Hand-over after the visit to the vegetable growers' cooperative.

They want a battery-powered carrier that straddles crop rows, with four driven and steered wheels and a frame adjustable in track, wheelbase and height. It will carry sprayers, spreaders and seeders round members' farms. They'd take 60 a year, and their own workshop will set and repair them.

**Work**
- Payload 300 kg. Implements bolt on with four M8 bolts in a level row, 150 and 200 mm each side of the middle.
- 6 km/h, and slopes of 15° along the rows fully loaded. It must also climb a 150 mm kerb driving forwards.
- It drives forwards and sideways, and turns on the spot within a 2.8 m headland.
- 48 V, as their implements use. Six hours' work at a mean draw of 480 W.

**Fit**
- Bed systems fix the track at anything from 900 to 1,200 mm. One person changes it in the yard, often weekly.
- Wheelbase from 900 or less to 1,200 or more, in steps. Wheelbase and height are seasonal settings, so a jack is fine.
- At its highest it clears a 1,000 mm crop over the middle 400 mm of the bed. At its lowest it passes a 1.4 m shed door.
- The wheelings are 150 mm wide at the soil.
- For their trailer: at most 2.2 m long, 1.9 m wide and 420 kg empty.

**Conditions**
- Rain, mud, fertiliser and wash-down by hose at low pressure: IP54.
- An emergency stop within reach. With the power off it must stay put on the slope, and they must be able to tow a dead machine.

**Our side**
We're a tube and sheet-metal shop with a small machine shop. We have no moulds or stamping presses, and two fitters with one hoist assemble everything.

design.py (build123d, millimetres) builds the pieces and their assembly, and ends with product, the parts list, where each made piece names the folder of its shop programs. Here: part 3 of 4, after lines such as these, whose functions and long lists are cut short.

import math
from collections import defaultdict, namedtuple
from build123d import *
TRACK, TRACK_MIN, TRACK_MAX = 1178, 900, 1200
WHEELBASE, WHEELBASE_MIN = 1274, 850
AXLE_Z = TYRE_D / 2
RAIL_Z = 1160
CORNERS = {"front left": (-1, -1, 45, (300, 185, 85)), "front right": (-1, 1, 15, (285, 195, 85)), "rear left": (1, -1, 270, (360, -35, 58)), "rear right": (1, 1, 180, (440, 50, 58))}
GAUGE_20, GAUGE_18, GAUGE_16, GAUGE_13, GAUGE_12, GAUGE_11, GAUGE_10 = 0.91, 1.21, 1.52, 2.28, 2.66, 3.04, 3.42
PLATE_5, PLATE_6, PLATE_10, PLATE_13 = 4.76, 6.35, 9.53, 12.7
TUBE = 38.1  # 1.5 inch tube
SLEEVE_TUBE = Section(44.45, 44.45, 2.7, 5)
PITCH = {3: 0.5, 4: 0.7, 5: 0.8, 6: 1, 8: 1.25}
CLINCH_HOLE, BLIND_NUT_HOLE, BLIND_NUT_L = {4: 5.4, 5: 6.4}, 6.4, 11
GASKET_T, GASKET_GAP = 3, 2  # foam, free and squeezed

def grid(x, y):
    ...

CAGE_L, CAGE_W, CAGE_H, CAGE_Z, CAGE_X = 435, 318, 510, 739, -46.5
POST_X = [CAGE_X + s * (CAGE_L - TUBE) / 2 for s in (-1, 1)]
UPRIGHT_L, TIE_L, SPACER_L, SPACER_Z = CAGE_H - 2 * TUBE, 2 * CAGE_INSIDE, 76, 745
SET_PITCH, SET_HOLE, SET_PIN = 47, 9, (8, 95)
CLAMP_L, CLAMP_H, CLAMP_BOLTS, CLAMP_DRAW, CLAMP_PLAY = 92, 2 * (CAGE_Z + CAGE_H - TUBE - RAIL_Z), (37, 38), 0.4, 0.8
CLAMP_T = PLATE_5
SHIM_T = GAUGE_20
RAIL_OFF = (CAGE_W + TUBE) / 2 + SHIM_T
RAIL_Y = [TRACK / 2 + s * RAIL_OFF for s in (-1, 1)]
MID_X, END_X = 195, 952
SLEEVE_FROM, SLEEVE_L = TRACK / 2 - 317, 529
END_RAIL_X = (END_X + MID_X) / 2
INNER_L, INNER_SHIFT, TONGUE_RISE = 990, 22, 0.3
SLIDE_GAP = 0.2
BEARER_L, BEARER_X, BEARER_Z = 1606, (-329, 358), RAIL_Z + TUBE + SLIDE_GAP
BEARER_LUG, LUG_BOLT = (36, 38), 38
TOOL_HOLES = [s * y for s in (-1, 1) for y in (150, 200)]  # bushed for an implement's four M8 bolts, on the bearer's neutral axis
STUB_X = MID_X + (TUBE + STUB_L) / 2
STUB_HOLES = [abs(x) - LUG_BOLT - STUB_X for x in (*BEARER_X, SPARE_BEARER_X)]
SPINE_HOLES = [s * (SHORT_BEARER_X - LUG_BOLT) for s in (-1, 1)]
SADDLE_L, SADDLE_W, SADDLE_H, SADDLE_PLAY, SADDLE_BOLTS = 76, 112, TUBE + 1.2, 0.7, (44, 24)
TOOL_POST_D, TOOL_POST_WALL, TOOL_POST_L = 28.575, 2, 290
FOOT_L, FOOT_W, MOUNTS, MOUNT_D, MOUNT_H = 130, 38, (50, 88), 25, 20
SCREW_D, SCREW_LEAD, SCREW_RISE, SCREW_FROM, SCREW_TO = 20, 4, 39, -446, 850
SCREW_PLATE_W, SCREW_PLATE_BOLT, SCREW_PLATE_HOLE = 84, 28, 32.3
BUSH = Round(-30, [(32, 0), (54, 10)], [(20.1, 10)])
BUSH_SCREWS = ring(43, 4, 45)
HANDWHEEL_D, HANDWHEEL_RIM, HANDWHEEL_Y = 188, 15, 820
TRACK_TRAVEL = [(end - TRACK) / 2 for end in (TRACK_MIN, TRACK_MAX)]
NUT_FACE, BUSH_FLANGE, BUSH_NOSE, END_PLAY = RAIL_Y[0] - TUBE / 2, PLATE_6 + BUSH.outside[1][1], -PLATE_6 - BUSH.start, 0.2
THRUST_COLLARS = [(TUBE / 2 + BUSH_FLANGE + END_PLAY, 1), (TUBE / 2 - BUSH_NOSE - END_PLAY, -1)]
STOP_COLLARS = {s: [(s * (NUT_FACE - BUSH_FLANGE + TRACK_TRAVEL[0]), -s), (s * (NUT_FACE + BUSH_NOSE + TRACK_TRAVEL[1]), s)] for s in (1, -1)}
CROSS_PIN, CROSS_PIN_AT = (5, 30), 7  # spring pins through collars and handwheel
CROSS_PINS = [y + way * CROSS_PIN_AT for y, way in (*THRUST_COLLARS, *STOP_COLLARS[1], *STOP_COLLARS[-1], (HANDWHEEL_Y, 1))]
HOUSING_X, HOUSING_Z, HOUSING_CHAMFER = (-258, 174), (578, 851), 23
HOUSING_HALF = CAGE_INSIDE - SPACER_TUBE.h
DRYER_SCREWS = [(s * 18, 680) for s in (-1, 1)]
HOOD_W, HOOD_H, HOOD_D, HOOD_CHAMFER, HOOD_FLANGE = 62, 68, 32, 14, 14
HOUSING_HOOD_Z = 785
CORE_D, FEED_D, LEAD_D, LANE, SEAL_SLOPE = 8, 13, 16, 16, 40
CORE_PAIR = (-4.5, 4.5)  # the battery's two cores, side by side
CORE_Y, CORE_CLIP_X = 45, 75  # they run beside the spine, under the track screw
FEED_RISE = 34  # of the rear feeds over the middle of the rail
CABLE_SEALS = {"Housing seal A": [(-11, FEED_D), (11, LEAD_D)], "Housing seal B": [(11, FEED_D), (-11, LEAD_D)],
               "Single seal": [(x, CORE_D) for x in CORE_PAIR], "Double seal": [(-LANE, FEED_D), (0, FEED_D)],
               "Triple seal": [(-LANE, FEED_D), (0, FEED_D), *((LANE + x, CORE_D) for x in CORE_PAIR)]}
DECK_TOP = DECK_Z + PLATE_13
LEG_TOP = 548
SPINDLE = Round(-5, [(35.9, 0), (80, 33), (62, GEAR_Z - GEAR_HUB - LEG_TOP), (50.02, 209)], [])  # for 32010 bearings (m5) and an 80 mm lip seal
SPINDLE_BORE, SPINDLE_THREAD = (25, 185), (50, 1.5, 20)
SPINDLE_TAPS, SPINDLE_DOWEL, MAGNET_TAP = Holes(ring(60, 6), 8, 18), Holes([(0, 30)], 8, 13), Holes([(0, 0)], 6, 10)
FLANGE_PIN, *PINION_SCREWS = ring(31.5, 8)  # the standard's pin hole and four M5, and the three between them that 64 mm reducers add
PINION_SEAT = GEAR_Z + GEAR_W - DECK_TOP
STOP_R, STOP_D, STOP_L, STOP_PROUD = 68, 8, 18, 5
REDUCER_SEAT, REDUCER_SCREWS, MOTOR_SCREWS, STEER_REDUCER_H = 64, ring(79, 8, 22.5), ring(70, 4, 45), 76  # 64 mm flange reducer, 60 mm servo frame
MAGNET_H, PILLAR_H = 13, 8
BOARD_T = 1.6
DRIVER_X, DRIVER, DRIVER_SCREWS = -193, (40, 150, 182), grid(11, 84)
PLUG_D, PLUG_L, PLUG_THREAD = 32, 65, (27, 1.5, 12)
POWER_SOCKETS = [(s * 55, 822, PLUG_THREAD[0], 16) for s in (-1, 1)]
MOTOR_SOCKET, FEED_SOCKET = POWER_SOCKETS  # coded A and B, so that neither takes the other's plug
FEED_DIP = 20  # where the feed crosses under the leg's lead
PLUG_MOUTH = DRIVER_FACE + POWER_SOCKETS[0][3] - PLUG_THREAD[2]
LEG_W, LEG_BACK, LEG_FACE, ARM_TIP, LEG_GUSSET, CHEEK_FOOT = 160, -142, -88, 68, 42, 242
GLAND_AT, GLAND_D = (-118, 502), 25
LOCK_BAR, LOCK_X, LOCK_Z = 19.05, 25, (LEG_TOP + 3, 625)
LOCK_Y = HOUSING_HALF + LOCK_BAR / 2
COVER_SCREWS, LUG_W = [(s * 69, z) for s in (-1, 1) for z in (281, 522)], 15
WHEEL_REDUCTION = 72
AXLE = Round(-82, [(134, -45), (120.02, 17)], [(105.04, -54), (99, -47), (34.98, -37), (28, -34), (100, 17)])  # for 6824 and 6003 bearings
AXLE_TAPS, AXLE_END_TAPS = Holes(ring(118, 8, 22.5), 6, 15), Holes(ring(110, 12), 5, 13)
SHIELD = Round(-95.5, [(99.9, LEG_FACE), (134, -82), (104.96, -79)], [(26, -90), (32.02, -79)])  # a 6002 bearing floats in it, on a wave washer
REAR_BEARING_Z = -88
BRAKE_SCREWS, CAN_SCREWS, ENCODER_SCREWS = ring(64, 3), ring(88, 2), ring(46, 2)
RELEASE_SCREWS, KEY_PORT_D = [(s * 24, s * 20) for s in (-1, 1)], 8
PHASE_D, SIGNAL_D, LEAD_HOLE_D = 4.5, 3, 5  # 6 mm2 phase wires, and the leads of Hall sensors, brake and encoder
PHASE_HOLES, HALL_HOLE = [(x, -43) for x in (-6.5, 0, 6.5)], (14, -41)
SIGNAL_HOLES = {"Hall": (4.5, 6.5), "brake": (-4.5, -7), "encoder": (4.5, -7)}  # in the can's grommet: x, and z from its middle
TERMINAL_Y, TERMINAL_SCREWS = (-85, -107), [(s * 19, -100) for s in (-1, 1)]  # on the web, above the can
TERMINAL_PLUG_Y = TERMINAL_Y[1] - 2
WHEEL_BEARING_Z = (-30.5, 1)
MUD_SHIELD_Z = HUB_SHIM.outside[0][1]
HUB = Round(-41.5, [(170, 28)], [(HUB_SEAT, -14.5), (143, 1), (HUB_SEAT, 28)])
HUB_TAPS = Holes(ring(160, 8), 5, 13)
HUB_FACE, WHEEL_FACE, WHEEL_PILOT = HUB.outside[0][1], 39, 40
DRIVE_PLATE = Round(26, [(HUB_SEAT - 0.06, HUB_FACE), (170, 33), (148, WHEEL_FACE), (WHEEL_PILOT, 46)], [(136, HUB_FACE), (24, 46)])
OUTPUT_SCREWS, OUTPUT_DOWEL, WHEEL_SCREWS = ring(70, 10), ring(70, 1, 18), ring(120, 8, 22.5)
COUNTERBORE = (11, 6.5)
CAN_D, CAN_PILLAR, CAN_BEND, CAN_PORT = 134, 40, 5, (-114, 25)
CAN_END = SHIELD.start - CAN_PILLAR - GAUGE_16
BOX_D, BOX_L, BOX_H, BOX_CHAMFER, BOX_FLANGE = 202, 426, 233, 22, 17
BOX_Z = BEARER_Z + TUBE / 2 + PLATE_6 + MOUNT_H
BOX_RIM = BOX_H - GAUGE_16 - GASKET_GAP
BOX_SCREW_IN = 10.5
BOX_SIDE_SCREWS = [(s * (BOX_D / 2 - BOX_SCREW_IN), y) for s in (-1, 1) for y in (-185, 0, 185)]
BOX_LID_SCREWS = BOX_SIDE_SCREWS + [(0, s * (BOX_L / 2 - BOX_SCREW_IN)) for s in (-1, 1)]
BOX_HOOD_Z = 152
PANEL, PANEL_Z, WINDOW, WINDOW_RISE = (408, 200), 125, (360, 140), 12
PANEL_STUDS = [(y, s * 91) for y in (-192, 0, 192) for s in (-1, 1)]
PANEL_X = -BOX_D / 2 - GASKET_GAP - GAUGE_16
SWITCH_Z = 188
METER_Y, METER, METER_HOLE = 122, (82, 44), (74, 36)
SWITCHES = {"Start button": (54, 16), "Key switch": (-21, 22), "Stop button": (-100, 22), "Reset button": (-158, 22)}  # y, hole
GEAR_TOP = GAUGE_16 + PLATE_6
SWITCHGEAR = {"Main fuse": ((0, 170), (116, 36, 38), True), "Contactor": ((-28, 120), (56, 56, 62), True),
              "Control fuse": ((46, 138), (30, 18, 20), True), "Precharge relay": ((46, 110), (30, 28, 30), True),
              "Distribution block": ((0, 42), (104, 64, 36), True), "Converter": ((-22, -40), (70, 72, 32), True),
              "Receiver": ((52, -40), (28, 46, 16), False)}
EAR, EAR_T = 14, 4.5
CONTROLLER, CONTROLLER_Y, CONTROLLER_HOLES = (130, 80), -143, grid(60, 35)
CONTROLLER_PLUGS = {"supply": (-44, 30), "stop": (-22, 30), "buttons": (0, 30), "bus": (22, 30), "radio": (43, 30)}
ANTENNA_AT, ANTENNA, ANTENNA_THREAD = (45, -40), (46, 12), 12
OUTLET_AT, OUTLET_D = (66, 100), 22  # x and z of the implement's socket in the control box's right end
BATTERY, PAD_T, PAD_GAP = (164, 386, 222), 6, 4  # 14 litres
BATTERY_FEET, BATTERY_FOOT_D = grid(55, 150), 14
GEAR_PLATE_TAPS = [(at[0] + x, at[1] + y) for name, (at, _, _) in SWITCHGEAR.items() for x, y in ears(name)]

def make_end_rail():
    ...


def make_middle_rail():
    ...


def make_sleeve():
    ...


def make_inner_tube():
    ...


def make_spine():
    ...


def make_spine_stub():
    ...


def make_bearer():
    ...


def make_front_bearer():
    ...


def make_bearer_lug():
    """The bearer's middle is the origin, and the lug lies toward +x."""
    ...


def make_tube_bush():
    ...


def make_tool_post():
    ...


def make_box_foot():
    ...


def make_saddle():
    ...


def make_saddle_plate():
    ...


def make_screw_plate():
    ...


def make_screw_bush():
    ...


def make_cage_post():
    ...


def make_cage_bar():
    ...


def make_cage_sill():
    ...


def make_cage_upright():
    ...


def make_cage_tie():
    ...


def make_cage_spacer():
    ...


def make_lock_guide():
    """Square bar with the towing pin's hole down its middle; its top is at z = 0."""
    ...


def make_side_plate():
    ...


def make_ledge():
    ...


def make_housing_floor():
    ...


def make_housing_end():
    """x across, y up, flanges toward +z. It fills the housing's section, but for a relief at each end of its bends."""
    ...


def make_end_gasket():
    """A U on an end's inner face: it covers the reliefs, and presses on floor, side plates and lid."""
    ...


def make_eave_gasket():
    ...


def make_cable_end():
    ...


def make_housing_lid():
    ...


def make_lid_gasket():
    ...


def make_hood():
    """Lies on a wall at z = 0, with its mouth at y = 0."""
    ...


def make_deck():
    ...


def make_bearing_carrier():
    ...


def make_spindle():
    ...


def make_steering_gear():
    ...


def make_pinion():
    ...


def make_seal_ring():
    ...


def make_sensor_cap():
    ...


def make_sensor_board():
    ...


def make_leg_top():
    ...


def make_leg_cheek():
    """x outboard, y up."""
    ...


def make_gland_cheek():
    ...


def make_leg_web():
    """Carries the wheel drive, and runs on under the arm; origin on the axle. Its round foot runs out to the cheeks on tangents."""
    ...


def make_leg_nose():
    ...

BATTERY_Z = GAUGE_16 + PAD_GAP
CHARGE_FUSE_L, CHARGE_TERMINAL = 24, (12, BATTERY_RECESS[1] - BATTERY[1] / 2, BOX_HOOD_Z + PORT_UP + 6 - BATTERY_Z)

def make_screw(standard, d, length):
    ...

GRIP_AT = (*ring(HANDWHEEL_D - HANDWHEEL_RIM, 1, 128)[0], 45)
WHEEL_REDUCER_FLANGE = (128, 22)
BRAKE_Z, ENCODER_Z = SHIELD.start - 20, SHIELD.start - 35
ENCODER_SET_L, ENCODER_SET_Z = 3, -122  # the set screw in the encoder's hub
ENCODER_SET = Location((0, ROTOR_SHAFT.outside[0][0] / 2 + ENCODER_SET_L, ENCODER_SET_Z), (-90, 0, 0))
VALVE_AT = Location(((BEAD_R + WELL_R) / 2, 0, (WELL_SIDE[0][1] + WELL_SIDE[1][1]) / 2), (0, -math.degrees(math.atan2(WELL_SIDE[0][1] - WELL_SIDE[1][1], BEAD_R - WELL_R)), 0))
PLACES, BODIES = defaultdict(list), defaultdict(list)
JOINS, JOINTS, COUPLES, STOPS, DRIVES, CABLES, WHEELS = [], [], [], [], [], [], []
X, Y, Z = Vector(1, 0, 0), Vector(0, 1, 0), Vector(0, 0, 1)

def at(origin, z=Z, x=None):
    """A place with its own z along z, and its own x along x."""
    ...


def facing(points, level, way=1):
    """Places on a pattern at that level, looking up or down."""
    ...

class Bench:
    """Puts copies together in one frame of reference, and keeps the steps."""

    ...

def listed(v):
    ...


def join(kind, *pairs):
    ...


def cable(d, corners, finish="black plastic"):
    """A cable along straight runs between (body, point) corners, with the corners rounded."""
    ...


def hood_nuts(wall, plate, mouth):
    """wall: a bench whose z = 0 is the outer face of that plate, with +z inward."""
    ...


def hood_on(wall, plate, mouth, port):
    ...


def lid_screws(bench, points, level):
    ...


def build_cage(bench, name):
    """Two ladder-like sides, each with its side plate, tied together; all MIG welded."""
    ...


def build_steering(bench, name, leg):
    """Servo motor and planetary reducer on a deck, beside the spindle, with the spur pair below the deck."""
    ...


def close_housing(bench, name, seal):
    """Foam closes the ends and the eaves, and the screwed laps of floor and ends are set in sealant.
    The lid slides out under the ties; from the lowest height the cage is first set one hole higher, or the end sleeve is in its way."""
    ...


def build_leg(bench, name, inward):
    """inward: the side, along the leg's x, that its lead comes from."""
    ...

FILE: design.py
def build_wheel_drive(bench, name, valve):
    """Frameless motor and planetary cartridge in a stub axle, with the hub running on the outside of it."""
    leg, wheel, rotor = bench.body, f"{name} wheel", f"{name} wheel rotor"
    core = bench.aside()
    axle = core.put("Stub axle", Pos())
    core.put("Wheel stator", Pos(), -Z, 40, glue=axle)
    core.put("Hub shim", Pos(), Z, 70)
    core.put("Mud shield", Pos(0, 0, MUD_SHIELD_Z), Z, 70)
    core.put("Seal sleeve", Pos(), Z, 70, press=axle)
    spinning = core.aside(rotor)
    shaft = spinning.put("Rotor shaft", Pos())
    spinning.put("Wheel rotor", Pos(), -Z, 85, glue=shaft)
    front = spinning.unit([("Front bearing inner", rotor), ("Front bearing outer", leg)], Pos(0, 0, AXLE.bore[1][1]), Z, 40)
    rear = spinning.unit([("Rear bearing inner", rotor), ("Rear bearing outer", leg)], Pos(0, 0, REAR_BEARING_Z), -Z, 60)
    core.take(f"{name} rotor", spinning, -Z, 80)
    core.put("Wave washer", Pos(0, 0, SHIELD.bore[0][1]), -Z, 60)
    core.put("End shield", Pos(), -Z, 60)
    drum = core.aside(wheel)
    hub = drum.put("Hub", Pos())
    inboard = drum.unit([("Hub bearing inner", leg), ("Hub bearing outer", wheel)], Pos(0, 0, WHEEL_BEARING_Z[0]), -Z, 35)
    drum.put("Hub seal", Pos(0, 0, HUB.start), -Z, 20, press=hub)
    drum.put("Bearing spacer", Pos(), Z, 55, leg)
    outboard = drum.unit([("Hub bearing inner", leg), ("Hub bearing outer", wheel)], Pos(0, 0, WHEEL_BEARING_Z[1]), Z, 35)
    core.take(f"{name} hub", drum, Z, 70)
    reducer = core.unit([("Wheel reducer", leg), ("Wheel reducer input", rotor), ("Wheel reducer output", wheel)], Pos(), Z, 75)
    core.put("Motor screw", facing(AXLE_END_TAPS.at, WHEEL_REDUCER_FLANGE[1]), travel=30)
    core.put("Drive dowel", facing(OUTPUT_DOWEL, HUB_FACE - 8), Z, 20, wheel, press=reducer[2])
    core.put("Drive plate", Pos(), Z, 25, wheel)
    core.put("Hub screw", facing(HUB_TAPS.at, DRIVE_PLATE.outside[1][1]), None, 30, wheel)
    core.put("Output screw", facing(OUTPUT_SCREWS, WHEEL_FACE - COUNTERBORE[1]), None, 30, wheel)
    bench.take(f"{name} hub drive", core, Z, 60)
    bench.put("Axle screw", facing(AXLE_TAPS.at, LEG_FACE - PLATE_6, -1), travel=80)

    bench.unit([("Brake", leg), ("Brake disc", rotor)], Pos(), -Z, 60)
    bench.put("Brake screw", facing(BRAKE_SCREWS, BRAKE_Z, -1), travel=60)
    bench.unit([("Encoder", leg), ("Encoder disc", rotor)], Pos(), -Z, 40)
    bench.put("Set screw", ENCODER_SET, travel=20, body=rotor)
    bench.put("Small screw", facing(ENCODER_SCREWS, BRAKE_Z - 3, -1), travel=40)
    bench.put("Can pillar", facing(CAN_SCREWS, SHIELD.start, -1), travel=60)
    bench.put("Can gasket", Pos(0, 0, LEG_FACE - PLATE_6), -Z, 60, glue=f"Leg web-{len(PLACES['Leg web'])}")
    cap = bench.aside()
    can = cap.put("Motor can", Pos())
    cap.put("Can grommet", at((0, -CAN_D / 2, CAN_PORT[0]), -Y), travel=15, snap=can)
    cap.put("Key port", facing(RELEASE_SCREWS, CAN_END, -1), travel=10, snap=can)
    bench.take(f"{name} can", cap, -Z, 60)
    bench.put("Hood screw", facing(CAN_SCREWS, CAN_END, -1), travel=20)
    bench.put("Motor terminal", Pos(0, 0, LEG_FACE - PLATE_6), -Z, 60)
    bench.put("Switchgear screw", facing(TERMINAL_SCREWS, LEG_FACE - PLATE_6 - EAR_T, -1), travel=60)
    plug = bench.copy("Power plug", at((0, TERMINAL_PLUG_Y, CAN_PORT[0]), -Y))
    bench.steps.append({"put": [plug], "path": [listed(bench.way(Y * -(PLUG_THREAD[2] + 2))), listed(bench.way(Z * -60))]})
    bench.put("Leg cover", at((0, 0, LEG_BACK), -Z), travel=20)
    bench.put("Cover screw", facing([(x, AXLE_Z - z) for x, z in COVER_SCREWS], LEG_BACK - GAUGE_16, -1), travel=15)

    road = bench.aside(wheel).within(Rot(0, 0, valve))
    rim = road.put("Rim band", Pos())
    road.put("Wheel disc", Rot(0, 0, -valve), Z, 60, weld=rim)
    road.put("Tyre valve", VALVE_AT, travel=40, snap=rim)
    tyre = road.put("Tyre", Pos(), Z, 110, snap=rim)  # its beads are levered over the rim, and air at 2 bar seats them
    bench.take(f"{name} road wheel", road, Z, 130)
    bench.put("Wheel cap", Pos(0, 0, WHEEL_FACE + GAUGE_11), Z, 25, wheel)
    bench.put("Wheel screw", facing(WHEEL_SCREWS, WHEEL_FACE + GAUGE_11 + PLATE_6), None, 25, wheel)
    join("press", (front[0], shaft), (rear[0], shaft), (front[1], axle), (inboard[0], axle), (outboard[0], axle), (inboard[1], hub), (outboard[1], hub))

    rolling = Z if bench.way(Z).Y < 0 else -Z
    bench.joint(wheel, "hinge", leg, wheel, (0, 0, 0), rolling)
    bench.joint(rotor, "hinge", leg, rotor, (0, 0, -60), rolling)
    COUPLES.append({"follows": rotor, "drive": wheel, "ratio": WHEEL_REDUCTION, "between": reducer[1:], "unit": True})
    # 3.2 N m at 35 A and 6.8 N m at 75 A, through 72:1 at 92 %; 384 degrees a second is 6 km/h and 4600 rpm. The brake holds 216 N m.
    count = len(PLACES["Wheel stator"])
    DRIVES.append({"joint": wheel, "by": [f"Wheel stator-{count}", f"Wheel rotor-{count}"], "rated": 210, "peak": 450, "speed": 384, "brake": True})
    WHEELS.append([wheel, tyre])

    port, block, stack = CAN_PORT[0], TERMINAL_Y[0], AXLE.bore[0][1] - 19
    for x, y in PHASE_HOLES:
        cable(PHASE_D, bench.path((x, y, stack), (x, y, port), (x, block, port)), "orange plastic")
    hall, brake, encoder = ((x, block, port + z) for x, z in SIGNAL_HOLES.values())
    cable(SIGNAL_D, bench.path((*HALL_HOLE, stack), (*HALL_HOLE, hall[2]), (hall[0], -57, hall[2]), hall))
    cable(SIGNAL_D, bench.path((brake[0], -30, BRAKE_Z), (brake[0], -38, brake[2]), brake))
    cable(SIGNAL_D, bench.path((encoder[0], -18.5, encoder[2]), encoder))


def clamp_cage(clamps, name, half, side, inboard, rail, sleeve, saddle, room):
    """Four cross clamps hold a cage on its two rails, and a pin through each locks it. side, rail and saddle are the inboard ones."""
    seats = [at((x, s * RAIL_OFF, RAIL_Z), Y * s) for s in (inboard, -inboard) for x in POST_X]
    clamps.put("Clamp shim", [seat * Pos(0, 0, -TUBE / 2 - SHIM_T) for seat in seats], Z, 150)
    hats = clamps.put("Rail clamp", seats, travel=50)
    guides = clamps.put("Post clamp", [seat * at((0, 0, -TUBE - SHIM_T), -Z) for seat in seats], travel=50)
    for piece, s in (("Clamp bolt", -1), ("Flange nut", 1)):
        level = s * (SHIM_T / 2 + CLAMP_DRAW + CLAMP_T) - (TUBE + SHIM_T) / 2
        clamps.put(piece, [seat * p for seat in seats for p in facing(grid(*CLAMP_BOLTS), level, s)], travel=90)
    pulled = {f"{name} pin {k + 1}": SET_PIN[1] + 5 for k in range(len(seats))}
    for (pin, out), seat in zip(pulled.items(), seats):
        head = seat * Pos(0, 0, TUBE / 2 + CLAMP_T)
        clamps.put("Setting pin", head, travel=out, body=pin)
        clamps.within(head).joint(pin, "slide", clamps.body, pin, (0, 0, 0), Z, range=[0, out], comes_out=True)

    # Wheelbase and height are set with the frame on a jack, the pins out and the clamp bolts slack.
    # The rails are drilled for wheelbases of 850 to 1274, and 1354 with the cages turned round. A cage slides only as far as its bearer: the front ones one hole as they stand.
    # With its saddles slack and one bolt out, a bearer slides to the stub's inner bush, which frees two holes; for the last two it is moved to the spine.
    wheelbase, along = f"{name} wheelbase", [(WHEELBASE + CLAMP_L) / 2 - POST_X[0] - END_X + SLEEVE_TUBE.w / 2, room]
    clamps.joint(wheelbase, "slide", half, clamps.body, (POST_X[0], inboard * RAIL_OFF, RAIL_Z), X, range=along, after=pulled, holds_by=[hats[0], rail])
    STOPS.extend({"joint": wheelbase, "at": end, "between": pair} for end, pair in zip(along, ([hats[0], sleeve], [hats[1], saddle])))
    _, low, high, _, posts = side
    height, up = f"{name} height", [0, UPRIGHT_L - CLAMP_H]
    clamps.joint(height, "slide", clamps.body, f"{name} cage", (POST_X[0], inboard * (CAGE_W - TUBE) / 2, RAIL_Z), Z, range=up, after=pulled, holds_by=[guides[0], posts[0]])
    STOPS.extend({"joint": height, "at": end, "between": [guides[0], bar]} for end, bar in zip(up, (high, low)))


def nearest(piece, *point):
    """The name of that piece's copy which lies nearest to a point."""
    return min(((place.position - Vector(point)).length, f"{piece}-{k}") for k, place in enumerate(PLACES[piece], 1))[1]


def build_corner(robot, name, sx, sy, valve, loop):
    cage, leg, half = f"{name} cage", f"{name} leg", "right half" if sy > 0 else "left half"
    spot = Pos(sx * WHEELBASE / 2, sy * TRACK / 2)
    corner = Bench(spot * Rot(0, 0, 90 + 90 * sx), cage)
    sides, inboard = build_cage(corner, name), sx * sy
    corner.put("Lock guide", Pos(-LOCK_X, inboard * LOCK_Y, LOCK_Z[1]), Y * inboard, 40, weld=nearest("Side plate", *corner.point(0, inboard * HOUSING_HALF, 0)))
    steering = corner.aside()
    build_steering(steering, name, leg)
    corner.take(f"{name} steering unit", steering, -Z, 280)
    close_housing(corner, name, seal := "Housing seal A" if inboard > 0 else "Housing seal B")

    lower, inward = Bench(spot * Rot(0, 0, 90 - 90 * sy), leg, corner.steps), -sx * sy
    corner.put("Leg dowel", Pos(*SPINDLE_DOWEL.at[0], LEG_TOP + SPINDLE_DOWEL.depth - 20), -Z, 25, leg, press=f"Spindle-{len(PLACES['Spindle'])}")
    lower.take(f"{name} fork", build_leg(lower, name, inward), -Z, 30)
    lower.put("Leg screw", facing(SPINDLE_TAPS.at, LEG_TOP - PLATE_10, -1), travel=60)
    build_wheel_drive(lower.within(at((0, 0, AXLE_Z), Y)), name, valve)
    robot.take(f"{name} corner", corner, -Z, 160)

    bearer_x, rail = BEARER_X[sx > 0], sy * RAIL_Y[0]
    neighbours = [nearest(piece, x, rail, RAIL_Z) for piece, x in (("End rail", sx * END_RAIL_X), ("Sleeve", sx * END_X), ("Saddle", bearer_x))]
    room = (WHEELBASE - CLAMP_L - SADDLE_W) / 2 - POST_X[1] - abs(bearer_x)
    clamp_cage(Bench(corner.frame, f"{name} clamps", robot.steps), name, half, sides[inboard > 0], inboard, *neighbours, room)

    # Feed conduit and leg lead enter the hood side by side. All four drivers are alike, so behind seal B the two cross on the way to their sockets.
    out, turn_z, bend = HOUSING_X[1] + HOOD_D / 2, HOUSING_HOOD_Z + 45, 3.05 * LEAD_D
    feed_y, lead_y = (-x for x, _ in CABLE_SEALS[seal])

    def from_driver(socket, y, level, dip=0):
        rise = [(135, y, level)] if dip else []
        return (PLUG_MOUTH + PLUG_L, *socket[:2]), (-10, *socket[:2]), (80, y, level - dip), *rise

    box = Bench(Pos(BEARER_X[0], 0, BOX_Z), "centre")
    (bx, by), (_, _, bh), _ = SWITCHGEAR["Distribution block"]
    lane, level, mouth = LANE * (sx - sy) / 2, BOX_HOOD_Z + 45, sy * (BOX_L + HOOD_D) / 2
    feed = box.path((lane, by + sy * 20, GEAR_TOP + bh), (lane, by + sy * 20, level), (lane, mouth, level), (lane, mouth, 20))
    drop, low = sx * (WHEELBASE / 2 - 207), RAIL_Z + FEED_RISE
    over = [(-235, rail, low), (-120, rail, low), (-40, rail, low + 52), (45, rail, low + 52), (130, rail, low), (245, rail, low), (320, rail, low + 44)] if sx > 0 else []
    feed += robot.path(*over, (drop, rail + sy * 40, low + 44), (drop, rail + sy * 52, RAIL_Z - 60), body=half)
    feed += corner.path((out + 42, inboard * 135, HOUSING_HOOD_Z - 40, 75), (out, feed_y, HOUSING_HOOD_Z - 40), (out, feed_y, turn_z))
    feed += corner.path(*from_driver(FEED_SOCKET, feed_y, turn_z, FEED_DIP if inboard < 0 else 0)[::-1])
    cable(FEED_D, feed)
    lead = corner.path(*from_driver(MOTOR_SOCKET, lead_y, turn_z + 3), (out, lead_y, turn_z + 3, bend), (out, lead_y, HOUSING_HOOD_Z - loop[2]), (loop[0], inboard * loop[1], HOUSING_HOOD_Z - loop[2], 115))
    plug_top = AXLE_Z - TERMINAL_PLUG_Y + PLUG_L
    lead += lower.path((inward * loop[0], -loop[1] - 20, GLAND_AT[1] - 25, 115), (inward * 160, *GLAND_AT, 80), (-inward * 12, *GLAND_AT, bend), (0, CAN_PORT[0], plug_top + 13, bend), (0, CAN_PORT[0], plug_top))
    cable(LEAD_D, lead)


def build_half(bench, side):
    """Four greased sleeves with the rails welded between them; the tongue in one end sleeve runs in the other half.
    Both halves are tacked and welded in place on their own centre frame, with the sleeves shimmed on the inner tubes, and stay with it as a set."""
    middle = SLEEVE_FROM + SLEEVE_L / 2
    sleeves = [bench.put("Sleeve", at((-END_X, middle, RAIL_Z), Y))]
    for piece, x, way, sleeve_x in (("End rail", -END_RAIL_X, -X, -MID_X), ("Middle rail", 0, X, MID_X), ("End rail", END_RAIL_X, X, END_X)):
        rails = bench.put(piece, [at((x, y, RAIL_Z), way, Z) for y in RAIL_Y], X, 40, weld=sleeves[-1])
        if piece == "Middle rail":
            for rail, y in zip(rails, RAIL_Y):
                bench.put("Tube bush", [at((s * SCREW_PLATE_BOLT, y, RAIL_Z), Y) for s in (-1, 1)], travel=45, weld=rail)
        sleeves.append(bench.put("Sleeve", at((sleeve_x, middle, RAIL_Z), Y), X, 40, weld=rails))
    tongue = bench.put("Inner tube", at((END_X, INNER_SHIFT, RAIL_Z + TONGUE_RISE), Y), -Y, 280, weld=sleeves[-1])
    bench.put("Guide plug", at((END_X, INNER_SHIFT - INNER_L / 2, RAIL_Z + TONGUE_RISE), -Y), travel=25, press=tongue)
    for sleeve, x in zip(sleeves, (-END_X, -MID_X, MID_X, END_X)):
        bench.put("Sleeve cap", at((x, SLEEVE_FROM + SLEEVE_L, RAIL_Z), Y), travel=25, press=sleeve)
    for sleeve, x in zip(sleeves[1:], (-MID_X, MID_X)):
        bench.put("Conduit clip", Pos(x, RAIL_Y[0], RAIL_Z + SLEEVE_TUBE.h / 2), travel=20, glue=sleeve)


def screw_support(bench, piece, face, way, body):
    """A plate on the tube face at y = face, with a bush or a nut in it."""
    seat = bench.aside(body).within(at((0, face + way * PLATE_6, RAIL_Z + SCREW_RISE), Y * way, X * -way))
    seat.put("Screw plate", Pos())
    fitted = seat.put(piece, Pos(), Z, 40)
    seat.put("Motor screw", facing(BUSH_SCREWS, BUSH.outside[1][1]), travel=25)
    return seat, fitted


def bolt_support(bench, seat):
    there, holes = Bench(seat.frame, seat.body, bench.steps), [(s * SCREW_PLATE_BOLT, -SCREW_RISE) for s in (-1, 1)]
    there.put("Frame bolt", facing(holes, 0), travel=70)
    there.put("Flange nut", facing(holes, -PLATE_6 - TUBE, -1), travel=30)

def build_track_screw(robot):
    """One turn of the handwheel moves each half frame 4 mm."""
    axis_z = RAIL_Z + SCREW_RISE
    bench = robot.aside("track screw")
    screw = bench.put("Track screw", at((0, SCREW_FROM, axis_z), Y))

    def cross_pin(on, y, hub):
        on.put("Spring pin", Pos(0, y, axis_z - CROSS_PIN[1] / 2), travel=40, body="track screw", press=[screw, hub])

    def collar(y, way, side):
        name = bench.put("Collar", at((0, y, axis_z), Y * way, X * -way), Y * side, 900)
        cross_pin(bench, y + way * CROSS_PIN_AT, name)
        return name

    centre, _ = screw_support(bench, "Screw bush", TUBE / 2, 1, "centre")
    bench.take("centre bush", centre, Y, 900)
    for y, way in THRUST_COLLARS:
        collar(y, way, way)
    seats = [centre]
    for side, s, piece in (("right", 1, "Track nut RH"), ("left", -1, "Track nut LH")):
        inner = collar(*STOP_COLLARS[s][0], s)
        seat, nut = screw_support(bench, piece, s * NUT_FACE, -s, f"{side} half")
        bench.take(f"{side} nut", seat, Y * s, 520)  # it is screwed on along the thread
        outer = collar(*STOP_COLLARS[s][1], s)
        seats.append(seat)
        robot.joint(f"{side} track", "slide", "centre", f"{side} half", (MID_X, s * SLEEVE_FROM, RAIL_Z), Y * s, range=TRACK_TRAVEL)
        COUPLES.append({"follows": f"{side} track", "drive": "handwheel", "ratio": -SCREW_LEAD / 360, "between": [nut, screw], "unit": True})
        STOPS.extend({"joint": f"{side} track", "at": end, "between": [nut, stop]} for end, stop in zip(TRACK_TRAVEL, (inner, outer)))
    robot.take("track screw", bench, Z, 90)
    steady, _ = screw_support(robot, "Screw bush", RAIL_Y[1] + TUBE / 2, 1, "right half")
    robot.take("outer bush", steady, Y, 110)
    for seat in (*seats, steady):
        bolt_support(robot, seat)
    hand = Bench(at((0, HANDWHEEL_Y, axis_z), Y, -X), "track screw", robot.steps)
    hand.step(wheel := [hand.copy("Handwheel", Pos()), hand.copy("Handwheel grip", at(GRIP_AT, X))], Z, 50)
    join("press", wheel)  # the grip folds out on a pivot of its own
    cross_pin(robot, CROSS_PINS[-1], wheel[0])
    robot.joint("handwheel", "hinge", "centre", "track screw", (0, 0, axis_z), Y, range=[-end * 360 / SCREW_LEAD for end in TRACK_TRAVEL[::-1]])


def build_bearer(robot, x, piece):
    bench = robot.aside().within(Pos(x, 0, BEARER_Z))
    bearer = bench.put(piece, at((0, 0, 0), Y))
    bench.put("Tube bush", [at((0, y, 0), X) for y in TOOL_HOLES], travel=45, weld=bearer)
    inward = X * -math.copysign(1, x)
    bench.put("Bearer lug", at((0, 0, -TUBE / 2), Z, inward), inward, 20, weld=bearer)
    bench.put("Box foot", [Pos(0, s * MOUNTS[1], TUBE / 2) for s in (-1, 1)], Z, 20, weld=bearer)
    bench.put(f"{piece} cap", [at((0, s * BEARER_L / 2, 0), Y * s) for s in (-1, 1)], travel=25, press=bearer)
    robot.take(piece.lower(), bench, Z, 60)
    robot.put("Frame bolt", Pos(x + inward.X * LUG_BOLT, 0, BEARER_Z - TUBE / 2 + PLATE_10), travel=100)
    robot.put("Flange nut", at((x + inward.X * LUG_BOLT, 0, BEARER_Z - 1.5 * TUBE), -Z), travel=30)
    for side, s in (("right half", 1), ("left half", -1)):
        for y in RAIL_Y:
            seat = Bench(Pos(x, s * y, RAIL_Z), side, robot.steps)
            seat.put("Saddle", Pos(0, 0, TUBE / 2), travel=60)
            if x > 0 and s < 0 and y == RAIL_Y[0]:
                hanger = seat.aside()
                plate = hanger.put("Post plate", at((0, 0, -TUBE / 2), -Z))
                post = hanger.put("Tool post", Pos(0, 0, -TUBE / 2 - PLATE_5), -Z, 20, weld=plate)
                hanger.put("Post cap", at((0, 0, -TUBE / 2 - PLATE_5 - TOOL_POST_L), -Z), travel=25, press=post)
                seat.take("tool post", hanger, -Z, 30)
            else:
                seat.put("Saddle plate", at((0, 0, -TUBE / 2), -Z), travel=30)
            seat.put("Frame bolt", facing(grid(*SADDLE_BOLTS), TUBE / 2 + GAUGE_12), travel=70)
            seat.put("Flange nut", facing(grid(*SADDLE_BOLTS), -TUBE / 2 - PLATE_5, -1), travel=25)
    return bearer


def build_box(robot, x, piece, ports):
    """A folded shell with welded ends, on four rubber mounts."""
    bench = robot.within(Pos(x, 0, BOX_Z))
    bench.put("Rubber mount", facing(grid(*MOUNTS), -MOUNT_H), travel=15)
    box = bench.aside()
    shell = box.put(piece, Pos())
    box.put("Clinch nut M5", facing(BOX_SIDE_SCREWS, BOX_RIM - GAUGE_16, -1), travel=10, press=shell)
    walls = [box.within(at((0, s * BOX_L / 2, 0), Y * -s, X * s)) for s in (-1, 1)]
    ends = []
    for wall, port in zip(walls, ports):
        plate = wall.aside()
        ends.append(plate.put("Socket end" if port == "Triple seal" else "Box end", Pos(), weld=shell))
        hood_nuts(plate, ends[-1], BOX_HOOD_Z)
        plate.put("Clinch nut M5", at((0, BOX_RIM - GAUGE_16, BOX_SCREW_IN), -Y), travel=10, press=ends[-1])
        wall.take(f"{ends[-1].lower()} with nuts", plate, -Z, 30)
    for wall, end, port in zip(walls, ends, ports):
        hood_on(wall, end, BOX_HOOD_Z, port)
    robot.take(piece.lower(), box, Z, 40)
    return bench, shell


def close_box(bench, shell, piece):
    bench.put("Box gasket", Pos(0, 0, BOX_RIM), travel=10, glue=shell)
    bench.put("Gasket stop", facing(BOX_LID_SCREWS, BOX_RIM), travel=10)
    lid = bench.aside()
    lid.put(piece, Pos(0, 0, BOX_H - GAUGE_16))
    if piece == "Control lid":
        lid.put("Antenna", Pos(*ANTENNA_AT, BOX_H), travel=20)
        lid.put("Antenna nut", at((*ANTENNA_AT, BOX_H - GAUGE_16), -Z), travel=20)
    bench.take(piece.lower(), lid, Z, 20)
    lid_screws(bench, BOX_LID_SCREWS, BOX_H)


def build_battery_box(robot):
    bench, shell = build_box(robot, BEARER_X[1], "Battery shell", ("Charge socket", "Single seal"))
    bench.put("Battery box screw", facing(grid(*MOUNTS), GAUGE_16), travel=15)
    bench.put("Battery pad", Pos(0, 0, GAUGE_16), travel=240, glue=shell)
    pack = bench.aside().within(Pos(0, 0, BATTERY_Z))
    pack.put("Battery", Pos())
    pack.put("Charge fuse", at(CHARGE_TERMINAL, -Y), travel=50)
    bench.take("battery", pack, Z, 240)
    bench.put("Battery box screw", facing(BATTERY_FEET, 0, -1), travel=15)
    close_box(bench, shell, "Box lid")
    x, recess, z = CHARGE_TERMINAL
    for side, start, finish in ((x, recess - CHARGE_FUSE_L, "red plastic"), (-x, recess, BLACK)):
        cable(4, bench.path((side, start, BATTERY_Z + z), (side, 16 - BOX_L / 2, BATTERY_Z + z)), finish)

    # The two cores lie on the inner tubes inside the sleeves' travel, and are clipped to the spine where they pass under the track screw.
    control, level, mouth, bend = robot.within(Pos(BEARER_X[0], 0, BOX_Z)), BOX_HOOD_Z + 45, (BOX_L + HOOD_D) / 2, 45
    (fx, fy), (_, _, fh), _ = SWITCHGEAR["Main fuse"]
    for o, stud in zip(CORE_PAIR, (16, 45)):
        run = [(MID_X + 20, 100, RAIL_Z + 37 + o), (MID_X - 25, 70, RAIL_Z + 33 + o), (CORE_CLIP_X + 30, CORE_Y, RAIL_Z + SLIDE_GAP + o)]
        core = bench.path((-o, -recess, level), (-o, mouth, level, bend), (-o, mouth, o - 8), (-88, mouth, o - 22))
        core += robot.path(*run, *((-x, y, z) for x, y, z in run[::-1]))
        core += control.path((88, mouth, o - 22), (LANE + o, mouth, o - 8), (LANE + o, mouth, level, bend), (LANE + o, fy - 35, level), (LANE + o, fy - 35, 145), (fx + stud, fy + 8, 85), (fx + stud, fy + 8, GEAR_TOP + fh))
        cable(CORE_D, core)


def build_control_box(robot):
    bench, shell = build_box(robot, BEARER_X[0], "Control shell", ("Double seal", "Triple seal"))
    front = at((PANEL_X, 0, PANEL_Z), X)
    face, row = bench.aside().within(front), SWITCH_Z - PANEL_Z
    panel = face.put("Control panel", Pos())
    face.put("Panel stud", facing(PANEL_STUDS, 0), -Z, 20, press=panel)
    face.put("Meter", at((METER_Y, row, 0), -Z), travel=35, snap=panel)
    face.put("Stop plate", at((SWITCHES["Stop button"][0], row, 0), -Z), travel=10)
    for name, (y, d) in SWITCHES.items():
        face.put(name, at((y, row, -3 if name == "Stop button" else 0), -Z), travel=55)
        face.put(f"Switch nut M{d}", Pos(y, row, GAUGE_16), travel=50)
    face.put("Panel gasket", Pos(0, 0, GAUGE_16), travel=50, glue=panel)
    face.put("Gasket stop", facing(PANEL_STUDS, GAUGE_16), travel=15)

    gear = bench.aside()
    gear.put("Gear plate", Pos(0, 0, GAUGE_16))
    for name, ((x, y), _, _) in SWITCHGEAR.items():
        gear.put(name, Pos(x, y, GEAR_TOP), travel=30)
    gear.put("Switchgear screw", facing(GEAR_PLATE_TAPS, GEAR_TOP + EAR_T), travel=20)
    board_z, holes = GEAR_TOP + PILLAR_H, [(x, CONTROLLER_Y + y) for x, y in CONTROLLER_HOLES]
    gear.put("Board pillar", facing(holes, GEAR_TOP), travel=15)
    gear.put("Controller board", Pos(0, CONTROLLER_Y, board_z), travel=15)
    gear.put("Board screw", facing(holes, board_z + BOARD_T), travel=15)
    bench.take("switchgear", gear, Z, 240)
    bench.put("Control box screw", facing(grid(*MOUNTS), GEAR_TOP), travel=25)
    x, z = OUTLET_AT
    bench.put("Implement socket", at((x, BOX_L / 2, z), Y), travel=40)
    socket_nut = bench.copy(f"Switch nut M{OUTLET_D}", at((x, BOX_L / 2 - GAUGE_16, z), -Y))
    bench.steps.append({"put": [socket_nut], "path": [listed(Y * -30), listed(Z * BOX_H)]})
    bench.take("panel", face, -X, 60)
    nuts = [bench.copy("Panel nut", front * place) for place in facing(PANEL_STUDS, 2 * GAUGE_16 + GASKET_GAP)]
    for nut, (y, _) in zip(nuts, PANEL_STUDS):
        bench.steps.append({"put": [nut], "path": [listed(X * 16), listed(X * 8 + Y * (math.copysign(8, -y) if y else 0)), listed(Z * BOX_H)]})
    close_box(bench, shell, "Control lid")
    wire_control_box(bench)


def wire_control_box(bench):
    def top(name, x=0, y=0):
        (mx, my), (_, _, high), _ = SWITCHGEAR[name]
        return mx + x, my + y, GEAR_TOP + high

    def plug(name, x=0):
        return CONTROLLER_PLUGS[name][0] + x, CONTROLLER_Y + CONTROLLER_PLUGS[name][1], GEAR_TOP + PILLAR_H + BOARD_T

    def arch(d, start, end, level, finish):
        cable(d, bench.path(start, (*start[:2], level), (*end[:2], level), end), finish)

    def to_panel(start, level, y, depth, finish, *via):
        back = PANEL_X + depth
        cable(2.2, bench.path(start, (*start[:2], level), *((*p, level) for p in via), (back + 16, y, level), (back + 16, y, SWITCH_Z), (back, y, SWITCH_Z)), finish)

    red, black, blue, grey = (f"{colour} plastic" for colour in ("red", "black", "blue", "grey"))
    arch(8, top("Main fuse", -45, 0), top("Contactor", 14, 4), 102, red)
    arch(8, top("Contactor", -14, -6), top("Distribution block", -38, 18), 102, red)
    arch(8, top("Main fuse", 45, -10), top("Distribution block", 38, 14), 78, black)
    arch(3, top("Main fuse", 16, -10), top("Control fuse", -12, 0), 62, red)
    arch(2.2, top("Control fuse", 11, -4), top("Precharge relay", 11, 9), 52, red)
    arch(2.2, top("Precharge relay", 11, -10), top("Distribution block", 48, 24), 58, red)
    arch(2.2, top("Contactor", -24, 6), top("Precharge relay", -12, 8), 120, blue)
    arch(2.2, top("Precharge relay", -12, -10), top("Distribution block", 26, 26), 56, black)
    outlet, (x, z) = top("Distribution block", 42, -6), OUTLET_AT
    cable(8, bench.path(outlet, (*outlet[:2], z), (x, 140, z), (x, BOX_L / 2 - 28, z)))
    aerial = top("Receiver", 0, 12)
    cable(3, bench.path((*ANTENNA_AT, BOX_H - 12), (*ANTENNA_AT, 185), (72, -110, 150), (72, 0, 100), (*aerial[:2], 60), aerial))
    arch(4, top("Converter", -22, -26), plug("supply"), 62, red)
    arch(2.2, top("Converter", -10, 26), top("Distribution block", -34, -18), 60, black)
    arch(4, top("Converter", -3, 26), top("Contactor", -2, -24), 90, red)
    arch(4, top("Contactor", 18, -16), top("Distribution block", 14, 24), 90, red)
    arch(5, top("Distribution block", 28, -24), plug("bus"), 70, grey)
    arch(3, top("Receiver", 0, -14), plug("radio"), 45, grey)
    key, stop = SWITCHES["Key switch"][0], SWITCHES["Stop button"][0]
    to_panel(top("Control fuse", 11, 4), 140, key + 5, 42, red, (-32, 100))
    to_panel(top("Converter", -10, 0), 110, key - 5, 42, red)
    to_panel(plug("stop", -3.75), 100, stop - 7.5, 39, blue)
    to_panel(top("Contactor", -25, 0), 132, stop + 7.5, 39, blue)
    arch(2.2, top("Contactor", -2, -16), plug("stop", -1.25), 114, blue)
    to_panel(plug("stop", 1.25), 120, stop - 2.5, 39, grey)
    to_panel(plug("stop", 3.75), 126, stop + 2.5, 39, black)
    for x, level, y, finish in ((-2.5, 88, -3, grey), (2.5, 94, 3, black)):
        to_panel(plug("buttons", x), level, SWITCHES["Start button"][0] + y, 42, finish)
        to_panel(plug("buttons", max(x, 0)), level - 14, SWITCHES["Reset button"][0] + y, 42, finish)
    to_panel(top("Converter", -31, 28), 148, METER_Y + 10, 24, red)
    to_panel(top("Converter", -31, 20), 156, METER_Y - 10, 24, black)


def build_robot():
    robot = Bench(Location(), "centre")
    level = RAIL_Z + SLIDE_GAP
    spine = robot.put("Spine", at((0, 0, level), X, Z))
    robot.put("Tube bush", [at((s * SCREW_PLATE_BOLT, 0, level), Y) for s in (-1, 1)] + [Pos(x, 0, level) for x in SPINE_HOLES], travel=45, weld=spine)
    for s in (-1, 1):
        tube = robot.put("Inner tube", at((s * MID_X, 0, RAIL_Z), Y), X * s, 40, weld=spine)
        stub = robot.put("Spine stub", at((s * STUB_X, 0, level), X * s), X * s, 40, weld=tube)
        robot.put("Tube bush", [Pos(s * (STUB_X + x), 0, level) for x in STUB_HOLES], travel=45, weld=stub)
        robot.put("Guide plug", [at((s * MID_X, end * INNER_L / 2, RAIL_Z), Y * end) for end in (-1, 1)], travel=25, press=tube)
    robot.put("Core clip", [at((s * CORE_CLIP_X, TUBE / 2, level), Y) for s in (-1, 1)], travel=20, glue=spine)
    for side, s in (("right", 1), ("left", -1)):
        half = Bench(Rot(0, 0, 90 - 90 * s), f"{side} half")
        build_half(half, side)
        robot.take(f"{side} half frame", half, Y * s, 260)
    build_track_screw(robot)
    bearers = [build_bearer(robot, x, piece) for x, piece in zip(BEARER_X, ("Front bearer", "Bearer"))]
    for name, setting in CORNERS.items():
        build_corner(robot, name, *setting)
    build_battery_box(robot)
    build_control_box(robot)
    return robot.steps, bearers


# ================================================================ the list of pieces
WHITE, BRUSHED, BLACK = "#e9e9ee paint", "#8b8d90 steel", "black plastic"
STEEL, SHEET, ALUMINIUM = "mild steel S235", "steel DC01", "aluminium 6061-T6"
MADE = {
    ("stainless steel 304", BRUSHED): ["End rail", "Middle rail", "Sleeve", "Inner tube", "Spine", "Spine stub", "Bearer", "Front bearer", "Bearer lug", "Tube bush", "Box foot", "Screw plate", "Clamp shim"],
    (STEEL, "#4a4b4d paint"): ["Tool post", "Post plate"],
    (STEEL, WHITE): ["Saddle", "Saddle plate", "Rail clamp", "Post clamp", "Cage post", "Cage bar", "Cage sill", "Cage upright", "Cage tie", "Cage spacer", "Side plate", "Ledge", "Lock guide",
                     "Leg nose", "Cover lug"],
    ("structural steel S355", WHITE): ["Leg web", "Leg top", "Leg cheek", "Gland cheek"],
    (SHEET, WHITE): ["Housing floor", "Housing end", "Cable end", "Housing lid", "Hood", "Leg cover", "Wheel disc", "Battery shell", "Control shell", "Box end", "Socket end", "Box lid", "Control lid", "Control panel"],
    (ALUMINIUM, WHITE): ["Wheel cap"],
    (ALUMINIUM, "aluminium"): ["Deck", "Bearing carrier", "Sensor cap", "Bearing spacer", "Gear plate"],
    ("aluminium 7075-T6", "aluminium"): ["Drive plate"],
    (ALUMINIUM, "black anodised aluminium"): ["Stub axle", "End shield", "Hub", "Seal ring"],
    ("aluminium 5052-H32", "black anodised aluminium"): ["Motor can", "Mud shield"],
    ("stainless steel 420", "stainless steel"): ["Seal sleeve"],
    ("steel C45", "#2e2f31 nickel"): ["Spindle"],
    ("steel C45", "blackened steel"): ["Steering gear", "Pinion", "Rotor shaft"],
    ("phosphor bronze", "bronze"): ["Screw bush"],
    ("foam", "black foam"): ["Lid gasket", "End gasket", "Eave gasket", "Can gasket", "Box gasket", "Panel gasket", "Battery pad"],
    ("FR4", "green plastic"): ["Sensor board", "Controller board"],
}
# Screws that go into tapped holes are set with medium threadlocker.
SCREWS = {
    "Frame bolt": ("ISO4017", 8, 60), "Clamp bolt": ("ISO4017", 8, 25), "Cover screw": ("ISO7380", 5, 8), "Side screw M6": ("ISO7380", 6, 12), "Hood screw": ("ISO7380", 4, 8),
    "Ledge screw": ("ISO4762", 8, 20), "Leg screw": ("ISO4762", 8, 25), "Carrier screw": ("ISO4762", 6, 20), "Reducer screw": ("ISO4762", 4, 12), "Motor screw": ("ISO4762", 5, 16),
    "Pinion screw": ("ISO4762", 5, 20), "Deck screw": ("ISO4762", 5, 12), "Seal ring screw": ("ISO4762", 4, 20), "Board screw": ("ISO7380", 3, 6), "Output screw": ("ISO4762", 6, 16),
    "Axle screw": ("ISO4762", 6, 25), "Brake screw": ("ISO4762", 4, 30), "Small screw": ("ISO4762", 3, 8), "Wheel screw": ("ISO7380", 8, 20), "Hub screw": ("ISO7380", 5, 16),
    "Battery box screw": ("ISO7380", 6, 10), "Control box screw": ("ISO7380", 6, 16), "Switchgear screw": ("ISO4762", 4, 10),
}


def bought(name, material, finish, grams, *threads):
    return {"bought": name, "material": material, "finish": finish, "grams": grams, **({"threads": list(threads)} if threads else {})}


def thread(male, d, start, end, xy=(0, 0), pitch=None):
    return {"male": male, "d": d, "pitch": pitch or PITCH[d], "from": [*xy, start], "to": [*xy, end]}


def plug_thread(male, mouth, way):
    d, pitch, length = PLUG_THREAD
    return {"male": male, "d": d, "pitch": pitch, "from": list(mouth), "to": listed(Vector(mouth) + way * length)}


LEAD_SCREW = "lead screw Tr20x4, right and left hand, cut and cross-drilled to order, with two bronze flange nuts"
STEER_REDUCER, STEER_MOTOR = "planetary reducer 50:1, 64 frame with flange output, 60 Nm, 125 Nm of tilt", "servo motor 48 V 400 W 3000 rpm with encoder, 60 frame, IP65"
WHEEL_REDUCER = "planetary reducer cartridge 72:1, three stages, 100 mm, 250 Nm rated and 500 Nm peak, floating output"
WHEEL_MOTOR = "frameless brushless motor 48 V 1500 W 4600 rpm with Hall sensors and thermistor, 105 mm"
TAPER, HUB_BEARING = "taper roller bearing 32010, 50x80x20", "ball bearing 6824-2RS C4, 120x150x16"
FRONT_BEARING = "ball bearing 6003-2Z C3, 17x35x10"
BRAKE, ENCODER, HANDWHEEL = "spring-applied brake 24 V 12 W 3 Nm with two release screws", "incremental encoder 5 V, 1024 lines, with set-screw hub", "spoked handwheel 188 mm with folding grip"
PIECES = {
    **{name: {"folder": name.lower().replace(" ", "_"), "material": material, "finish": finish} for (material, finish), names in MADE.items() for name in names},
    **{name: {"bought": f"{standard} M{d}x{length}", "finish": "zinc steel"} for name, (standard, d, length) in SCREWS.items()},
    **{name: {"bought": size} for name, size in {
        "Clinch nut M4": "CLINCH M4", "Clinch nut M5": "CLINCH M5", "Panel stud": "STUD M4x10", "Panel nut": "ISO4032 M4", "Set screw": f"ISO4026 M3x{ENCODER_SET_L}",
        "Stop pin": f"ISO2338 {STOP_D}x{STOP_L}", "Leg dowel": "ISO2338 8x20", "Drive dowel": "ISO2338 6x16",
        "Rear bearing inner": "BEARING 6002", "Rear bearing outer": "BEARING 6002"}.items()},
    "Flange nut": bought("serrated flange nut DIN 6923 M8", "steel", "zinc steel", 7, thread(False, 8, 0, 8)),
    "Leg gland": bought("cable gland M25x1.5 for 13 to 18 mm, IP68", "PA6", BLACK, 16, thread(True, GLAND_D, 0, -9, pitch=1.5)),
    "Gland nut": bought("gland locknut M25x1.5", "brass C360", "nickel", 10, thread(False, GLAND_D, 0, 4, pitch=1.5)),
    "Sleeve cap": bought("square tube plug 44.45", "LDPE", BLACK, 9),
    "Bearer cap": bought("square tube plug 38.1 for a 4 mm wall", "LDPE", "grey plastic", 7),
    "Front bearer cap": bought("square tube plug 38.1 for a 2 mm wall", "LDPE", "grey plastic", 7),
    "Guide plug": bought("square tube plug 38.1 for a 4 mm wall, with tapered nose", "LDPE", BLACK, 14),
    "Sealing washer": bought("sealing washer M5, 5x10x1", "rubber EPDM", "grey rubber", 0.07),
    "Post cap": bought("round tube plug 28.6", "LDPE", BLACK, 7),
    "Blind nut M4": bought("self-clinching blind nut M4", "steel", "zinc steel", 1.6, thread(False, 4, -0.9, BLIND_NUT_L - 2)),
    "Gasket stop": bought("spacer 5.3x8x2", "stainless steel 304", "stainless steel", 0.45),
    "Setting pin": bought("ball detent pin 8x95", "stainless steel 304", "stainless steel", 41),
    "Spring pin": bought("spring pin ISO 8752 5x30", "spring steel", "blackened steel", 3),
    "Conduit clip": bought("bond-on conduit clip 13", "PA6", BLACK, 3),
    "Core clip": bought("bond-on twin cable clip 8", "PA6", BLACK, 5),
    "Track screw": bought(LEAD_SCREW, "steel C45", "steel", 2600),
    "Track nut RH": bought(LEAD_SCREW, "phosphor bronze", "bronze", 260),
    "Track nut LH": bought(LEAD_SCREW, "phosphor bronze", "bronze", 260),
    "Collar": bought("shaft collar DIN 705 B 20, for a cross pin", "steel", "zinc steel", 52),
    "Handwheel": bought(HANDWHEEL, "cast iron", "chrome", 1000),
    "Handwheel grip": bought(HANDWHEEL, "bakelite", BLACK, 40),
    "Gear key": bought("parallel key DIN 6885 A 14x9x36", "steel C45", "steel", 33),
    "Taper cone": bought(TAPER, "bearing steel 100Cr6", "steel", 250),
    "Taper cup": bought(TAPER, "bearing steel 100Cr6", "steel", 120),
    "Locknut": bought("self-locking slotted nut GUK M50x1.5", "steel", "zinc steel", 170, thread(False, 50, 0, 14, pitch=1.5)),
    "Magnet screw": bought("diametral encoder magnet N48SH 10x10 in a brass M6 screw", "brass C360", "brass", 20, thread(True, 6, 0, -8)),
    "Neck seal": bought("shaft seal DIN 3760 80x100x10", "rubber NBR", "black rubber", 35),
    "Hub seal": bought("shaft seal DIN 3760 AS 130x150x10, with dust lip", "rubber NBR", "black rubber", 55),
    "Hub shim": bought("peelable shim 120x134x0.5", "stainless steel 304", "stainless steel", 11),
    "Wave washer": {**bought("wave spring washer 26.5x31.4x0.35 for a 6002 bearing", "spring steel", "blackened steel", 0.7), "flexible": True},
    "Steering reducer": bought(STEER_REDUCER, "steel", "black paint", 900, *(thread(False, 5, STEER_REDUCER_H, STEER_REDUCER_H - 12, p) for p in MOTOR_SCREWS)),
    "Steering reducer input": bought(STEER_REDUCER, "steel", "steel", 90),
    "Steering reducer output": bought(STEER_REDUCER, "steel", "steel", 510, *(thread(False, 5, PINION_SEAT, PINION_SEAT + 9, p) for p in PINION_SCREWS)),
    "Steering motor": bought(STEER_MOTOR, "aluminium", "black paint", 950),
    "Steering motor rotor": bought(STEER_MOTOR, "steel", "steel", 350),
    "Servo driver": bought("two-channel servo driver 48 V, 80 A and 20 A peak, CAN, with brake chopper, 24 V brake output and coded sockets, IP65", "aluminium", "dark grey paint", 1200,
                           *(plug_thread(True, (PLUG_MOUTH - DRIVER_X, y, z - DECK_TOP), X) for y, z, _, _ in POWER_SOCKETS)),
    **{name: bought(f"hybrid plug M27x1.5, code {code}, 4 x 50 A (100 A for 10 s) and 12 signal poles, IP67", "PA6", BLACK, 90, plug_thread(False, (0, 0, 0), Z))
       for name, code in (("Power plug", "A"), ("Feed plug", "B"))},
    "Brake resistor": bought("braking resistor 2.2 ohm 300 W in aluminium case, with thermal switch", "aluminium", "gold anodised aluminium", 600),
    "Dryer": bought("desiccant cartridge 60x26x12", "PP", "white plastic", 18, *(thread(False, 4, 0, 9, (x, 0)) for x, _ in DRYER_SCREWS)),
    **{name: bought("cable entry seal 52x36, for " + " and ".join(f"{d} mm" for _, d in holes), "rubber EPDM", "black rubber", 10) for name, holes in CABLE_SEALS.items()},
    "Can pillar": bought("hexagon pillar M4x40, male and female", "steel", "zinc steel", 13, thread(True, 4, 0, -8), thread(False, 4, CAN_PILLAR, CAN_PILLAR - 10)),
    "Can grommet": bought("cable grommet 25 for six wires", "rubber EPDM", "black rubber", 4),
    "Key port": bought("membrane grommet 8", "rubber EPDM", "black rubber", 0.4),
    "Wheel stator": bought(WHEEL_MOTOR, "electrical steel M270-35A", "copper", 850),
    "Wheel rotor": bought(WHEEL_MOTOR, "steel", "steel", 370),
    "Front bearing inner": bought(FRONT_BEARING, "bearing steel 100Cr6", "steel", 14),
    "Front bearing outer": bought(FRONT_BEARING, "bearing steel 100Cr6", "steel", 25),
    "Hub bearing inner": bought(HUB_BEARING, "bearing steel 100Cr6", "steel", 270),
    "Hub bearing outer": bought(HUB_BEARING, "bearing steel 100Cr6", "steel", 290),
    "Wheel reducer": bought(WHEEL_REDUCER, "steel", "blackened steel", 1350),
    "Wheel reducer input": bought(WHEEL_REDUCER, "steel", "steel", 150),
    "Wheel reducer output": bought(WHEEL_REDUCER, "steel", "steel", 1450, *(thread(False, 6, HUB_FACE, HUB_FACE - 13, p) for p in OUTPUT_SCREWS)),
    "Brake": bought(BRAKE, "steel", "zinc steel", 480, *(thread(False, 3, BRAKE_Z, BRAKE_Z + 7, p) for p in ENCODER_SCREWS)),
    "Brake disc": bought(BRAKE, "steel", "dark grey paint", 50),
    "Encoder": bought(ENCODER, "PBT-GF30", BLACK, 25),
    "Encoder disc": bought(ENCODER, "aluminium", "aluminium", 4, {**thread(False, 3, 0, 0), "from": [0, 7, ENCODER_SET_Z], "to": [0, 4, ENCODER_SET_Z]}),
    "Motor terminal": bought("angled hybrid socket M27x1.5, 4 x 50 A (100 A for 10 s) and 12 signal poles, IP67", "PA6", "green plastic", 60,
                             plug_thread(True, (0, TERMINAL_PLUG_Y, CAN_PORT[0] - LEG_FACE + PLATE_6), -Y)),
    "Rim band": bought("steel rim band MT 2.75 x 12", STEEL, WHITE, 2200),
    "Tyre valve": bought("snap-in tyre valve TR412", "rubber EPDM", "black rubber", 8),
    "Tyre": bought("pneumatic lug tyre 3.75-12, 500 x 105", "rubber NR", "black rubber", 4300),
    "Rubber mount": bought("anti-vibration mount 25x20, M6 male and female", "steel", "grey rubber", 28, thread(True, 6, 0, -8), thread(False, 6, MOUNT_H, MOUNT_H - 10)),
    "Battery": bought("LiFePO4 battery 51.2 V 60 Ah with protection board (BMS), fuse, thermistor and two handles", "ABS", "blue plastic", 25000,
                      *(thread(False, 6, -PAD_GAP, 12 - PAD_GAP, p) for p in BATTERY_FEET), {**thread(False, 6, 0, 0), "from": list(CHARGE_TERMINAL), "to": listed(Vector(CHARGE_TERMINAL) + Y * 10)}),
    "Charge fuse": bought("terminal fuse holder M6 with fuse 58 V 20 A", "PA6", "red plastic", 25, thread(True, 6, 0, -8)),
    "Charge socket": bought("charging socket 58 V 15 A with sprung cover, snap-in, IP54", "PA6", "light grey plastic", 45),
    "Main fuse": bought("fuse holder with ANL fuse 80 V 100 A and negative stud", "PC", BLACK, 190),
    "Control fuse": bought("fuse holder with blade fuse 58 V 5 A", "PA6", BLACK, 14),
    "Precharge relay": bought("precharge relay 60 V 5 A, 24 V coil, with 22 ohm resistor", "PA6", BLACK, 45),
    "Contactor": bought("contactor 48 V 200 A, 24 V coil, with 6 A auxiliary contact", "PA6", BLACK, 430),
    "Distribution block": bought("distribution block 48 V with four 50 A fuses and one of 20 A, negative bar, 24 V and CAN terminals", "PA6", "grey plastic", 320),
    "Converter": bought("DC converter 48 V to 24 V 120 W", "aluminium", "aluminium", 290),
    "Receiver": bought("radio receiver 2.4 GHz 5 V, SBUS, with SMA antenna socket", "ABS", BLACK, 18),
    "Antenna": bought("puck antenna 2.4 GHz with M12 stud, seal and coax lead, IP67", "ABS", "white plastic", 35, thread(True, ANTENNA_THREAD, 0, -12, pitch=1)),
    "Antenna nut": bought("antenna nut M12x1", "brass C360", "nickel", 3.5, thread(False, ANTENNA_THREAD, 0, 3, pitch=1)),
    "Implement socket": bought("implement socket 22 mm, 48 V 20 A and CAN, with cap, IP67", "PA6", BLACK, 30, thread(True, OUTLET_D, 0, -14, pitch=1)),
    "Meter": bought("battery meter 48 V, snap-in, with bezel seal, IP65", "ABS", BLACK, 40),
    "Stop plate": bought("yellow plate for a 22 mm stop button", "ABS", "yellow plastic", 12),
    "Stop button": bought("emergency stop button 22 mm, two NC contacts 24 V 6 A, IP65", "PA6", "red plastic", 60, thread(True, 22, 0, -14, pitch=1)),
    "Key switch": bought("key switch 22 mm 48 V 6 A, IP65", "PA6", BLACK, 50, thread(True, 22, 0, -14, pitch=1)),
    "Reset button": bought("push button 22 mm 24 V 3 A, IP65", "PA6", "#cfe3d2 plastic", 35, thread(True, 22, 0, -14, pitch=1)),
    "Start button": bought("push button 16 mm 24 V 3 A, IP65", "stainless steel 304", "stainless steel", 18, thread(True, 16, 0, -14, pitch=1)),
    "Switch nut M22": bought("switch nut M22x1", "PA6", BLACK, 3, thread(False, 22, 0, 5, pitch=1)),
    "Switch nut M16": bought("switch nut M16x1", "brass C360", "nickel", 2.8, thread(False, 16, 0, 3, pitch=1)),
    "Board pillar": bought("hexagon pillar M3x8, male and female", "brass C360", "brass", 2, thread(True, 3, 0, -5), thread(False, 3, PILLAR_H, PILLAR_H - 6)),
}
PIECES["Spindle"]["threads"] = [thread(True, SPINDLE_THREAD[0], SPINDLE.outside[-1][1], SPINDLE.outside[-1][1] - SPINDLE_THREAD[2], pitch=SPINDLE_THREAD[1])]
PIECES["Wheel screw"]["finish"] = WHITE


def copies(name, shape):
    return [place * shape for place in PLACES[name]]


def screws(name):
    return copies(name, make_screw(*SCREWS[name]))


if __name__ == "__main__":
    ORDER, BEARERS = build_robot()
    assembly = Compound(children=[
        *copies("Spine", make_spine()),  # Spine
        *copies("Tube bush", make_tube_bush()),  # Tube bush
        *copies("Inner tube", make_inner_tube()),  # Inner tube
        *copies("Spine stub", make_spine_stub()),  # Spine stub
        *copies("Sleeve", make_sleeve()),  # Sleeve
        *copies("End rail", make_end_rail()),  # End rail
        *copies("Middle rail", make_middle_rail()),  # Middle rail
        *copies("Screw plate", make_screw_plate()),  # Screw plate
        *copies("Screw bush", make_screw_bush()),  # Screw bush
        *copies("Bearer", make_bearer()),  # Bearer
        *copies("Front bearer", make_front_bearer()),  # Front bearer
        *copies("Bearer lug", make_bearer_lug()),  # Bearer lug
        *copies("Box foot", make_box_foot()),  # Box foot
        *copies("Saddle", make_saddle()),  # Saddle
        *copies("Saddle plate", make_saddle_plate()),  # Saddle plate
        *copies("Post plate", make_saddle_plate()),  # Post plate
        *copies("Tool post", make_tool_post()),  # Tool post
        *copies("Cage sill", make_cage_sill()),  # Cage sill
        *copies("Cage bar", make_cage_bar()),  # Cage bar
        *copies("Cage upright", make_cage_upright()),  # Cage upright
        *copies("Cage post", make_cage_post()),  # Cage post
        *copies("Side plate", make_side_plate()),  # Side plate
        *copies("Ledge", make_ledge()),  # Ledge
        *copies("Cage spacer", make_cage_spacer()),  # Cage spacer
        *copies("Lock guide", make_lock_guide()),  # Lock guide
        *copies("Cage tie", make_cage_tie()),  # Cage tie
        *copies("Spindle", make_spindle()),  # Spindle
        *copies("Steering gear", make_steering_gear()),  # Steering gear
        *copies("Deck", make_deck()),  # Deck
        *copies("Bearing carrier", make_bearing_carrier()),  # Bearing carrier
        *copies("Pinion", make_pinion()),  # Pinion
        *copies("Sensor cap", make_sensor_cap()),  # Sensor cap
        *copies("Sensor board", make_sensor_board()),  # Sensor board
        *copies("Housing floor", make_housing_floor()),  # Housing floor
        *copies("Seal ring", make_seal_ring()),  # Seal ring
        *copies("Housing end", make_housing_end()),  # Housing end
        *copies("Lid gasket", make_lid_gasket()),  # Lid gasket
        *copies("End gasket", make_end_gasket()),  # End gasket
        *copies("Eave gasket", make_eave_gasket()),  # Eave gasket
        *copies("Cable end", make_cable_end()),  # Cable end
        *copies("Hood", make_hood()),  # Hood
        *copies("Housing lid", make_housing_lid()),  # Housing lid
        *copies("Leg web", make_leg_web()),  # Leg web
        *copies("Leg nose", make_leg_nose()),  # Leg nose
        *copies("Leg top", make_leg_top()),  # Leg top
        *copies("Leg cheek", make_leg_cheek()),  # Leg cheek
        *copies("Gland cheek", make_gland_cheek()),  # Gland cheek
